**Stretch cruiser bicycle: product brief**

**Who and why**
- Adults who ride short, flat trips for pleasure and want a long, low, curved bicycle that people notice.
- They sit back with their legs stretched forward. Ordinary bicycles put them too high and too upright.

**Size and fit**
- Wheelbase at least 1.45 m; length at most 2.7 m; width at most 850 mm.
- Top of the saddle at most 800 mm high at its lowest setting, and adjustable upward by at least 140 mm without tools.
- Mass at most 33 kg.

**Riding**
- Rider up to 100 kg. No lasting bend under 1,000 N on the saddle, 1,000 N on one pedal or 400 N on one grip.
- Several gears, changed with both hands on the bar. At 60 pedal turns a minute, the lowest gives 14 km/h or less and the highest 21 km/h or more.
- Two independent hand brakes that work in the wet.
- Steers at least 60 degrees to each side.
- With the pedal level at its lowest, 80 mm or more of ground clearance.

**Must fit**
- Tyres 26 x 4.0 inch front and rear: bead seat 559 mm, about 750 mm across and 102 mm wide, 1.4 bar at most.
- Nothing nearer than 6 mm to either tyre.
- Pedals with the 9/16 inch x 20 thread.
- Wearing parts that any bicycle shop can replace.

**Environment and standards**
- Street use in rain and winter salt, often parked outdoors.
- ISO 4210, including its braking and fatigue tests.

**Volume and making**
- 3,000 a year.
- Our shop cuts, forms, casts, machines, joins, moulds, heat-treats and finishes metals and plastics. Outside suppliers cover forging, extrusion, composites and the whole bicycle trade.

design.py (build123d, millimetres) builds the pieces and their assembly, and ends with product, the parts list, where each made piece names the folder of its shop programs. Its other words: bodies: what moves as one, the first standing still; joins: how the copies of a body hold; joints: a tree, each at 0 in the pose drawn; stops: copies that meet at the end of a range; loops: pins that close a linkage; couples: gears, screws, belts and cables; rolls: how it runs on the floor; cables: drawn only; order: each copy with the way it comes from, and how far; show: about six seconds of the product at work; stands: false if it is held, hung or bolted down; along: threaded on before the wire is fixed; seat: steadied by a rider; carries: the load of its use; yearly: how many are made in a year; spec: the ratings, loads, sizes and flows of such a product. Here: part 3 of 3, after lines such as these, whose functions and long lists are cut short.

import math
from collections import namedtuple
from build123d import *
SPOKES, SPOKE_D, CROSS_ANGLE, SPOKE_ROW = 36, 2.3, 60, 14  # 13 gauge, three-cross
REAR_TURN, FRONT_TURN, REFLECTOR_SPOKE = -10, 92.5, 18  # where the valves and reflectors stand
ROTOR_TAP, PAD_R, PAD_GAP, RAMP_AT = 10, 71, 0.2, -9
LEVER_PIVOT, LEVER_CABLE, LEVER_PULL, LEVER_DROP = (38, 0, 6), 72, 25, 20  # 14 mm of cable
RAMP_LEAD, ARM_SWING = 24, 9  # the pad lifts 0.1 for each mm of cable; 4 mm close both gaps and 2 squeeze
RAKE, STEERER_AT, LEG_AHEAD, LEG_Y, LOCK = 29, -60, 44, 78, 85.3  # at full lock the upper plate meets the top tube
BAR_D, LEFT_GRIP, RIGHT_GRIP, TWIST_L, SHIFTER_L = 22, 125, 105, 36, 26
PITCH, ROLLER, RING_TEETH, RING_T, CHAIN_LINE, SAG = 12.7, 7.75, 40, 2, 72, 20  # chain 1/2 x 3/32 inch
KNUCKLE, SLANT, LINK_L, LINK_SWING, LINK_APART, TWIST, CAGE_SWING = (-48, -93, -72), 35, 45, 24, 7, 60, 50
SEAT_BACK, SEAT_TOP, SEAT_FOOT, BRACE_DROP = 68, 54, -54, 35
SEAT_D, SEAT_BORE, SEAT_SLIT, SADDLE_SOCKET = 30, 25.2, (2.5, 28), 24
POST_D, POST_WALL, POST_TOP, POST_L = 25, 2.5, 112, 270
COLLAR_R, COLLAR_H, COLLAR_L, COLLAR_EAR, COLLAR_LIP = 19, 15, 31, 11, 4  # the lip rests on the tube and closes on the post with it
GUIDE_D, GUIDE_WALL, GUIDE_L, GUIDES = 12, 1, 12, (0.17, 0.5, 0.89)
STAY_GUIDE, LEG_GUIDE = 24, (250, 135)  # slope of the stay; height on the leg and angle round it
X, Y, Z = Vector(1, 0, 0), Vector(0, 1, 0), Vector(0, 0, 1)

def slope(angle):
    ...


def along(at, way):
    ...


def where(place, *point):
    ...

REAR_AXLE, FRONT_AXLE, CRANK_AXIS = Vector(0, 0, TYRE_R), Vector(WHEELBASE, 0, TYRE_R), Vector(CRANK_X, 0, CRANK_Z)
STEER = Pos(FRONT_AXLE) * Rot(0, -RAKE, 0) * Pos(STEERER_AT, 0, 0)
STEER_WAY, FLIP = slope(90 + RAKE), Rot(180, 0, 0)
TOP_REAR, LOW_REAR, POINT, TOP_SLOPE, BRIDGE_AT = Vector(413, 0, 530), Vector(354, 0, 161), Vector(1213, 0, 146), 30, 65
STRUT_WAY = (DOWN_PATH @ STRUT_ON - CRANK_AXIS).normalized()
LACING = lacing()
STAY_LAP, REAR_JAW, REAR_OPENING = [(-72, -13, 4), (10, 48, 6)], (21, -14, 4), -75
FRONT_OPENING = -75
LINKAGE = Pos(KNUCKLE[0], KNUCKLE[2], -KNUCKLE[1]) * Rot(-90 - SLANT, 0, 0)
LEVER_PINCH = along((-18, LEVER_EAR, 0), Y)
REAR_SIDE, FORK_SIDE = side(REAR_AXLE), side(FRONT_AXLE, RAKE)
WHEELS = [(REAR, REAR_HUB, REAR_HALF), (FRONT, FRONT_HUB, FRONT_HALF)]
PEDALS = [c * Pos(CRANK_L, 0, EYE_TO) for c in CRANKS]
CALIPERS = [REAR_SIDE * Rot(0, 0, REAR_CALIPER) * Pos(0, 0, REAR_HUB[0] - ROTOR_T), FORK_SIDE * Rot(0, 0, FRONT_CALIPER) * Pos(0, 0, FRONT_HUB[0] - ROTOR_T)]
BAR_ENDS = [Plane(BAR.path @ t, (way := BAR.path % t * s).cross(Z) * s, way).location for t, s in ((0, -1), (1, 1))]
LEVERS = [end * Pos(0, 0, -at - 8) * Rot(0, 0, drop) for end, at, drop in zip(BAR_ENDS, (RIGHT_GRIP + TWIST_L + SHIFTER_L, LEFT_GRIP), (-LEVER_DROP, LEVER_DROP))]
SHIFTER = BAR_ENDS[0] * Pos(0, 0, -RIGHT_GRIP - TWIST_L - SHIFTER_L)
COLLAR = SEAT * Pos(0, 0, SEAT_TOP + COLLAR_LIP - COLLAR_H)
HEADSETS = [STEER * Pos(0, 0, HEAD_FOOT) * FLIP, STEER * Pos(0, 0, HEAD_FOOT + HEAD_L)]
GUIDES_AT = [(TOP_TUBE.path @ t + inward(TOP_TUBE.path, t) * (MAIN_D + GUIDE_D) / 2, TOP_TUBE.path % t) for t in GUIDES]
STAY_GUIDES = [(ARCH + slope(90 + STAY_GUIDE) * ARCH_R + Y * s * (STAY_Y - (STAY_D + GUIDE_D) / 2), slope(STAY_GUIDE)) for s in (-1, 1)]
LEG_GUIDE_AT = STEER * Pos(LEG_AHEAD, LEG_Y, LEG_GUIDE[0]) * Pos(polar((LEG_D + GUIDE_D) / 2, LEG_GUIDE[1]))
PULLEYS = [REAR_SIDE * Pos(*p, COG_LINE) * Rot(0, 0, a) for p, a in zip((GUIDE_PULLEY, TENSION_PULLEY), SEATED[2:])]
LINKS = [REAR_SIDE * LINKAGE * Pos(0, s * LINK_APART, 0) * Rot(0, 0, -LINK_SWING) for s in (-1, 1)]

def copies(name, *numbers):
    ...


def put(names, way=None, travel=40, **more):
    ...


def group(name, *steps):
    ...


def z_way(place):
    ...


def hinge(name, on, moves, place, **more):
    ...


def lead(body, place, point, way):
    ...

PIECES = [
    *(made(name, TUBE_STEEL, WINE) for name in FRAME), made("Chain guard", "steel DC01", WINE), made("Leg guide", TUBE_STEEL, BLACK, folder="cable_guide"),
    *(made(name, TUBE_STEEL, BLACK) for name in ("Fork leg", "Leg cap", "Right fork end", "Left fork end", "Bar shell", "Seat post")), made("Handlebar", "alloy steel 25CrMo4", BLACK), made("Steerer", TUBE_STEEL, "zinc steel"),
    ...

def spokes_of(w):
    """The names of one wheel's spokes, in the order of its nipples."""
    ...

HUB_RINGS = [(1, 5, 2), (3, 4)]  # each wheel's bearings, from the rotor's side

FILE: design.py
def wheel_steps(w, end):
    place, first, (disc, *drive) = WHEELS[w][0], w * SPOKES + 1, ([f"Hub bearing inner-{k}", f"Hub bearing outer-{k}"] for k in HUB_RINGS[w])
    return [put(f"{end} hub-1"), put(disc, Y), put(f"{end} axle-1", -Y, 180), *(put(rings, -Y, 60) for rings in drive), put(spokes_of(w), in_place="threaded"), put(f"Rim-{w + 1}", Y, 120),
            *(put(f"Nipple-{first + k}", z_way(place * s.nipple.location), 30) for k, s in enumerate(LACING)),
            put([f"{name}-{w + 1}" for name in ("Rim strip", "Inner tube", "Tyre")], in_place="opened"),  # levered over the rim in turn and pumped up
            put(f"Reflector-{w + 1}", Plane(place * LACING[REFLECTOR_SPOKE].nipple.location).y_dir, 12),
            put(f"Rotor-{w + 1}", Y), put(copies("Rotor screw", *range(6 * w + 1, 6 * w + 7)), Y, 20)]


def wheel_body(w, end):
    return [f"{end} hub-1", *(f"{name}-{w + 1}" for name in ("Rim", "Rim strip", "Inner tube", "Tyre", "Reflector", "Rotor")), *spokes_of(w),
            *copies("Nipple", *range(w * SPOKES + 1, (w + 1) * SPOKES + 1)), *copies("Rotor screw", *range(6 * w + 1, 6 * w + 7)), *copies("Hub bearing outer", *HUB_RINGS[w])]


WELDS = [("Top tube-1", "Head tube-1"), ("Down tube-1", "Head tube-1"), ("Seat tube-1", "Top tube-1"), ("Brace-1", "Down tube-1"), ("Brace-1", "Seat tube-1"),
         ("Bottom tube-1", "Down tube-1"), ("Strut-1", "Down tube-1"), ("Crank shell-1", "Strut-1"), ("Front tab-1", "Strut-1"), ("Upper bridge-1", "Top tube-1"),
         ("Lower bridge-1", "Bottom tube-1"), ("Right dropout-1", "Upper stay-1"), ("Left dropout-1", "Upper stay-2"), ("Rear tab-1", "Upper stay-1"),
         *((f"Lower stay-{k}", other) for k in (1, 2) for other in (f"Upper stay-{k}", "Upper bridge-1", "Lower bridge-1")), ("Point cap-1", "Down tube-1"), ("Leg guide-1", "Fork leg-2"),
         *(pair for k in (1, 2) for pair in ((f"Tail cap-{k}", f"Upper stay-{k}"), (f"Cable guide-{k + 3}", f"Upper stay-{k}"), (f"Leg cap-{k}", f"Fork leg-{k}"))),
         *((guide_copy, "Top tube-1") for guide_copy in copies("Cable guide", 1, 2, 3)), ("Right fork end-1", "Fork leg-1"), ("Left fork end-1", "Fork leg-2")]  # TIG

# A tyre is held by its beads and the air in it, and the star nut by sprung leaves that bite
PRESSED = [*((f"Headset cup-{k}", "Head tube-1") for k in (1, 2)), *((f"Leg plug-{k}", f"Fork leg-{k}") for k in (1, 2)), ("Star nut-1", "Steerer-1"),
           *((f"Hub bearing outer-{k}", shell) for shell, rings in zip(("Rear hub-1", "Front hub-1"), HUB_RINGS) for k in rings), ("Crown race-1", "Steerer-1"),
           *((f"Crank bearing outer-{k}", "Crank shell-1") for k in (1, 2)), *((name, "Spindle-1") for name in (*copies("Crank bearing inner", 1, 2), "Right crank-1", "Left crank-1")),
           ("Right grip-1", "Handlebar-1"), ("Left grip-1", "Handlebar-1"), ("Tyre-1", "Rim-1"), ("Tyre-2", "Rim-2")]
BAR_SHELLS = copies("Bar shell", 1, 2)
CLAMPED = [*((f"Clamp plate-{k}", tube) for k in (1, 2) for tube in ("Steerer-1", "Fork leg-1", "Fork leg-2")), ("Stem-1", "Steerer-1"),
           *((name, shell) for name in ("Stem-1", "Stem cap-1") for shell in BAR_SHELLS), *((name, "Handlebar-1") for name in ("Lever body-1", "Lever body-2", "Shifter-1")), ("Seat collar-1", "Seat tube-1"),
           ("Saddle frame-1", "Seat post-1"), ("Spoke protector-1", "Rear hub-1"), *((f"Reflector-{w + 1}", spokes_of(w)[REFLECTOR_SPOKE]) for w in (0, 1))]
FORWARD, GRIP_WAYS, DERAILLEUR_PARTS = slope(RAKE), [z_way(end) for end in BAR_ENDS], ["Derailleur bracket-1", "Derailleur knuckle-1", "Derailleur cage-1", *copies("Derailleur link", 1, 2), *copies("Pulley", 1, 2)]
SEAT_LOW, SEAT_OUT = (SEAT_TOP + COLLAR_LIP - POST_TOP + length for length in (SADDLE_SOCKET, POST_L))
UNDER_TOP_TUBE = [["frame", at, -way] for at, way in GUIDES_AT[::-1]]

product = {
    "name": "Stretch cruiser bicycle",
    "yearly": 3000,
    "pieces": {name: piece for entry in PIECES for name, piece in entry.items()},
    "bodies": {
        "frame": ["Head tube-1"],
        "fork": ["Steerer-1", "Right fork end-1", "Left fork end-1", "Stem spacer-1", "Stem-1", "Stem cap-1", "Star nut-1", "Top cap-1", "Top screw-1", "Handlebar-1", "Right grip-1",
                 "Left grip-1", "Shifter-1", "Front axle-1", "Crown race-1", "Headset race-1", "Front caliper-1", "Leg guide-1", *BAR_SHELLS, *copies("Plate screw", *range(1, 7)), *copies("Cap screw", 1, 2, 3, 4),
                 *(c for name in ("Axle nut", "Clamp plate", "Fork leg", "Leg plug", "Leg cap", "Stem screw", "Lever body", "Lever screw") for c in copies(name, 1, 2)), *copies("Short spacer", 2, 3),
                 *(c for name in ("Hub bearing inner", "Caliper screw") for c in copies(name, 3, 4))],
        "seat": ["Seat post-1", "Saddle-1", "Saddle frame-1", "Saddle bolt-1", "Saddle nut-1"],
        "rear wheel": [*wheel_body(0, "Rear"), "Spoke protector-1", "Freewheel body-1"], "cogs": ["Freewheel-1"],
        "front wheel": wheel_body(1, "Front"),
        "crank": ["Spindle-1", "Right crank-1", "Left crank-1", "Chainring-1", "Right pedal spindle-1", "Left pedal spindle-1", *copies("Chainring bolt", 1, 2, 3, 4), *copies("Chainring nut", 1, 2, 3, 4),
                  *(c for name in ("Crank bearing inner", "Wave washer", "Crank spacer", "Crank bolt") for c in copies(name, 1, 2))],
        "right pedal": ["Right pedal-1"], "left pedal": ["Left pedal-1"], "right lever": ["Lever blade-1"], "left lever": ["Lever blade-2"],
        "rear pad": ["Rear caliper arm-1"], "front pad": ["Front caliper arm-1"], "twist grip": ["Twist grip-1"],
        "outer link": ["Derailleur link-1"], "inner link": ["Derailleur link-2"], "knuckle": ["Derailleur knuckle-1"], "cage": ["Derailleur cage-1"],
        "guide pulley": ["Pulley-1"], "tension pulley": ["Pulley-2"],
    },
    "joins": [[a, b, how] for how, pairs in (("weld", WELDS), ("braze", [(shell, "Handlebar-1") for shell in BAR_SHELLS]), ("press", PRESSED), ("clamp", CLAMPED)) for a, b in pairs],

    "joints": [
        hinge("steer", "frame", "fork", HEADSETS[1], range=[-LOCK, LOCK], holds_by="hand"),
        hinge("seat height", "frame", "seat", COLLAR, type="slide", range=[SEAT_LOW, SEAT_OUT], comes_out=True, holds_by=["Seat collar-1", "Seat post-1"]),  # the loosened post also turns
        hinge("rear wheel", "frame", "rear wheel", along(REAR_AXLE, Y)),
        hinge("coast", "rear wheel", "cogs", REAR_SIDE * Pos(0, 0, CHAIN_LINE), holds_by=["Freewheel-1", "Freewheel body-1"]),  # the pawls catch one way and slip the other
        hinge("front wheel", "fork", "front wheel", along(FRONT_AXLE, Y)),
        hinge("crank", "frame", "crank", along(CRANK_AXIS, Y)),
        *(hinge(name, "crank", name, place * Pos(0, 0, 50), holds_by="hand") for name, place in zip(("right pedal", "left pedal"), PEDALS)),
        *(hinge(name, "fork", name, place * along(LEVER_PIVOT, -Y), range=[0, LEVER_PULL], holds_by="hand") for name, place in zip(("right lever", "left lever"), LEVERS)),
        # The moving pad bends the rotor onto the fixed pad and squeezes it; the lever's other 8 mm of cable are for stretch and wear
        *(hinge(name, on, name, place * Pos(PAD_R, 0, -6) * FLIP, type="screw", pitch=-RAMP_LEAD, range=[0, ARM_SWING])
          for name, on, place in zip(("rear pad", "front pad"), ("frame", "fork"), CALIPERS)),
        hinge("twist grip", "fork", "twist grip", SHIFTER * Pos(0, 0, SHIFTER_L + TWIST_L / 2), range=[0, TWIST], holds_by=["Twist grip-1", "Shifter-1"]),
        hinge("shift", "frame", "outer link", LINKS[0], range=[0, 2 * LINK_SWING]),
        hinge("inner link", "frame", "inner link", LINKS[1]),
        hinge("knuckle", "outer link", "knuckle", LINKS[0] * Pos(LINK_L, 0, 0)),
        hinge("cage", "knuckle", "cage", PULLEYS[0] * Pos(0, 0, 14), range=[0, CAGE_SWING], holds_by="load"),  # the chain draws it forward against its spring, and gains 7 links for the largest cog
        *(hinge(name, "cage", name, place * FLIP) for name, place in zip(("guide pulley", "tension pulley"), PULLEYS)),
    ],
    # The derailleur's limit screws and the shifter's detents end the shift; the levers and caliper arms return on their own springs
    "stops": [*({"joint": "steer", "at": s * LOCK, "between": ["Clamp plate-2", "Top tube-1"]} for s in (-1, 1)),
              {"joint": "seat height", "at": SEAT_LOW, "between": ["Saddle frame-1", "Seat collar-1"]}],
    "loops": [{"between": ["inner link", "knuckle"], "at": where(LINKS[1], LINK_L, 0, 0), "axis": z_way(LINKS[1])}],
    "couples": [
        {"follows": "rear wheel", "drive": "crank", "between": ["Freewheel-1", "Chainring-1"], "belt": "Chain-1"},
        {"follows": "guide pulley", "drive": "crank", "between": ["Pulley-1", "Chainring-1"], "belt": "Chain-1", "crossed": True},
        {"follows": "tension pulley", "drive": "crank", "between": ["Pulley-2", "Chainring-1"], "belt": "Chain-1"},
        {"follows": "rear pad", "drive": "right lever", "ratio": ARM_SWING / LEVER_PULL, "cable": True},
        {"follows": "front pad", "drive": "left lever", "ratio": ARM_SWING / LEVER_PULL, "cable": True},
        {"follows": "shift", "drive": "twist grip", "ratio": 2 * LINK_SWING / TWIST, "cable": True},
    ],
    "rolls": {"along": [1, 0, 0], "wheels": [["rear wheel", "Tyre-1"], ["front wheel", "Tyre-2"]], "driven_by": "rear wheel"},
    "cables": [{"d": 4.5, "finish": "black rubber", "through": through} for through in (
        [lead("right lever", LEVERS[0], (LEVER_CABLE, 0, -2), (0, 0, -1)), lead("fork", LEVERS[0], (LEVER_CABLE, 0, -48), (0, 0, -1)), lead("fork", STEER, (105, 10, 600), (-0.3, 0.2, -1)),
         lead("frame", STEER, (0, 32, 510), (-1, 0, 0.3)), *([b, at + Y * 2.5, way] for b, at, way in UNDER_TOP_TUBE), ["frame", (380, 62, 500), (-1, 0.3, 0)],
         ["frame", STAY_GUIDES[1][0], -slope(STAY_GUIDE)], lead("frame", CALIPERS[0], (108, -36, -14), (0, 1, 0)), lead("rear pad", CALIPERS[0], (108, 14, -15), (0, 1, 0))],
        [lead("left lever", LEVERS[1], (LEVER_CABLE, 0, -2), (0, 0, -1)), lead("fork", LEVERS[1], (LEVER_CABLE, 0, -48), (0, 0, -1)), lead("fork", STEER, (95, 75, 620), (0, 0.2, -1)),
         lead("fork", STEER, (48, 112, 410), (-0.3, 0, -1)), lead("fork", LEG_GUIDE_AT, (0, 0, GUIDE_L / 2), (0, 0, -1)), lead("fork", CALIPERS[1], (108, -36, -14), (0, 1, 0)), lead("front pad", CALIPERS[1], (108, 14, -15), (0, 1, 0))],
        [lead("twist grip", SHIFTER, (5, 17, SHIFTER_L + 1), (1, 0, -1)), lead("fork", SHIFTER, (57, 17, -3), (1, 0, -0.35)), lead("fork", STEER, (100, 0, 550), (-0.5, 0.2, -1)),
         lead("frame", STEER, (0, 38, 505), (-1, 0, 0.3)), *([b, at - Y * 2.5, way] for b, at, way in UNDER_TOP_TUBE), ["frame", (380, -62, 500), (-1, -0.2, 0)],
         ["frame", STAY_GUIDES[0][0], -slope(STAY_GUIDE)], ["frame", (-35, -90, 410), (-1, 0, -0.6)], ["frame", (-108, -90, 320), (0, 0, -1)],
         *(lead("frame", REAR_SIDE * LINKAGE, (x, 8, -7), (1, 0, 0)) for x in (-28, 6)), lead("outer link", LINKS[0], (32, 0, -9), (1, -0.5, 0))])],
    "order": [
        put("Down tube-1"), put("Head tube-1", FORWARD), put("Brace-1", -X), put("Top tube-1", -X), put("Seat tube-1", STEER_WAY, 130), put("Bottom tube-1", -X), put("Point cap-1", -Z),
        put("Strut-1", -STRUT_WAY), put("Crank shell-1", -STRUT_WAY), put("Front tab-1", -Y), put(copies("Cable guide", 1, 2, 3), -Z, 8),
        put("Upper bridge-1", -slope(TOP_SLOPE)), put("Lower bridge-1", -X),
        group("right loop", put("Upper stay-1"), put("Lower stay-1", X), put("Tail cap-1", -Z), put(["Right dropout-1", "Rear tab-1", "Cable guide-4"], Y)), put("@right loop", -Y),
        group("left loop", put("Upper stay-2"), put("Lower stay-2", X), put("Tail cap-2", -Z), put(["Left dropout-1", "Cable guide-5"], -Y)), put("@left loop", Y),
        put("Headset cup-1", -STEER_WAY), put(["Headset cup-2", "Headset race-1"], STEER_WAY),
        put(["Crank bearing inner-1", "Crank bearing outer-1"], -Y), put("Spindle-1", Y, 180), put(["Crank bearing inner-2", "Crank bearing outer-2"], Y, 70),
        put("Wave washer-1", -Y, 60), put("Wave washer-2", Y, 60), put("Crank spacer-1", -Y, 60), put("Crank spacer-2", Y, 60),
        group("steerer", put("Steerer-1"), put("Star nut-1", STEER_WAY), put("Clamp plate-1", -STEER_WAY), put("Plate screw-1", -Y, 30), put("Crown race-1", STEER_WAY, 280)),
        put("@steerer", -STEER_WAY, 280),
        put("Clamp plate-2", STEER_WAY, 90),
        *(step for k, hand in ((1, "Right"), (2, "Left")) for step in (
            group(f"leg {k}", put(f"Fork leg-{k}"), put(f"{hand} fork end-1", -STEER_WAY, 80), put(f"Leg cap-{k}", -STEER_WAY), *[put("Leg guide-1", Y)] * (k == 2)),
            put(f"@leg {k}", -STEER_WAY, 240), put(f"Leg plug-{k}", STEER_WAY, 20))),
        put("Stem spacer-1", STEER_WAY, 60), put("Stem-1", STEER_WAY, 60), put("Top cap-1", STEER_WAY), put("Top screw-1", STEER_WAY),
        put([*copies("Plate screw", 2, 4, 5), *copies("Stem screw", 1, 2)], -Y, 30), put(copies("Plate screw", 3, 6), Y, 30),
        group("rear wheel", *wheel_steps(0, "Rear"), put("Spoke protector-1", -Y, 70), put(["Freewheel body-1", "Freewheel-1"], -Y, 60), put("Short spacer-1", Y), put("Long spacer-1", -Y)),
        put("@rear wheel", path=[slope(REAR_OPENING) * 31, slope(REAR_OPENING - 46) * 30, -X * 700]), put("Axle bolt-1", -Y), put("Axle bolt-2", Y),
        group("front wheel", *wheel_steps(1, "Front"), put("Short spacer-2", Y), put("Short spacer-3", -Y)), put("@front wheel", path=[slope(RAKE + FRONT_OPENING) * 40, X * 600]),
        put("Axle nut-1", -Y), put("Axle nut-2", Y),
        put(["Rear caliper-1", "Rear caliper arm-1"], Plane(CALIPERS[0]).x_dir, 60), put(["Front caliper-1", "Front caliper arm-1"], Plane(CALIPERS[1]).x_dir, 60),
        put(copies("Caliper screw", 1, 2, 3, 4), Y, 30), put(DERAILLEUR_PARTS, -Y, 60),
        group("right crank", put("Right crank-1"), put("Chainring-1", Y), put(copies("Chainring nut", 1, 2, 3, 4), Y, 20), put(copies("Chainring bolt", 1, 2, 3, 4), -Y, 20)), put("@right crank", -Y, 60), put("Crank bolt-1", -Y),
        put("Left crank-1", Y), put("Crank bolt-2", Y), put("Chain-1", in_place="threaded"),
        put("Chain guard-1", path=[[0, -2, 0], [0, 0, 45], [330, 0, 0], [0, -120, 0]]), put("Guard screw-1", -Y, 20), put("Guard screw-2", STRUT_WAY, 20),
        put(["Right pedal spindle-1", "Right pedal-1"], -Y), put(["Left pedal spindle-1", "Left pedal-1"], Y),
        group("bar", put("Handlebar-1"), put(BAR_SHELLS[0], STEER_WAY), put(BAR_SHELLS[1], -STEER_WAY)), put("@bar", FORWARD), put("Stem cap-1", FORWARD), put(copies("Cap screw", 1, 2, 3, 4), FORWARD, 30),
        put(["Lever body-1", "Lever blade-1"], GRIP_WAYS[0], 200), put(["Shifter-1", "Twist grip-1"], GRIP_WAYS[0], 180), put("Right grip-1", GRIP_WAYS[0], 120),
        put(["Lever body-2", "Lever blade-2"], GRIP_WAYS[1], 160), put("Left grip-1", GRIP_WAYS[1], 140),
        *(put(f"Lever screw-{k}", z_way(place * LEVER_PINCH), 20) for k, place in enumerate(LEVERS, 1)),
        put("Seat collar-1", STEER_WAY), put("Seat post-1", STEER_WAY, 230), put("Seat lever-1", -Y), put(["Saddle-1", "Saddle frame-1"], STEER_WAY),
        put("Saddle bolt-1", Y, 70), put("Saddle nut-1", -Y, 20),
    ],
    "show": [{"move": {"crank": 360, "right pedal": 360, "left pedal": -360}, "seconds": 3, "steady": True}, {"move": {"right lever": LEVER_PULL, "left lever": LEVER_PULL}, "seconds": 0.7},
             {"move": {"right lever": 0, "left lever": 0, "steer": 30}, "seconds": 0.8}, {"move": {"steer": -30}, "seconds": 1}, {"move": {"steer": 0}, "seconds": 0.6}],
    "carries": [{"on": ["Saddle-1"], "newtons": 1100}],
    "spec": {"size": [2390, 761, 1084], "grams": 34600,
             "loads": [{"on": "Right pedal-1", "newtons": 1100}, {"on": "Right grip-1", "newtons": 450}, {"joint": "right lever", "newtons": 180}],
             "work": [{"drive": "twist grip", "by": "hand", "out": "shift", "travel": 2 * LINK_SWING}]},
    "seat": "Saddle-1",
    "stands": False,  # it has no stand: the rider holds it up
}
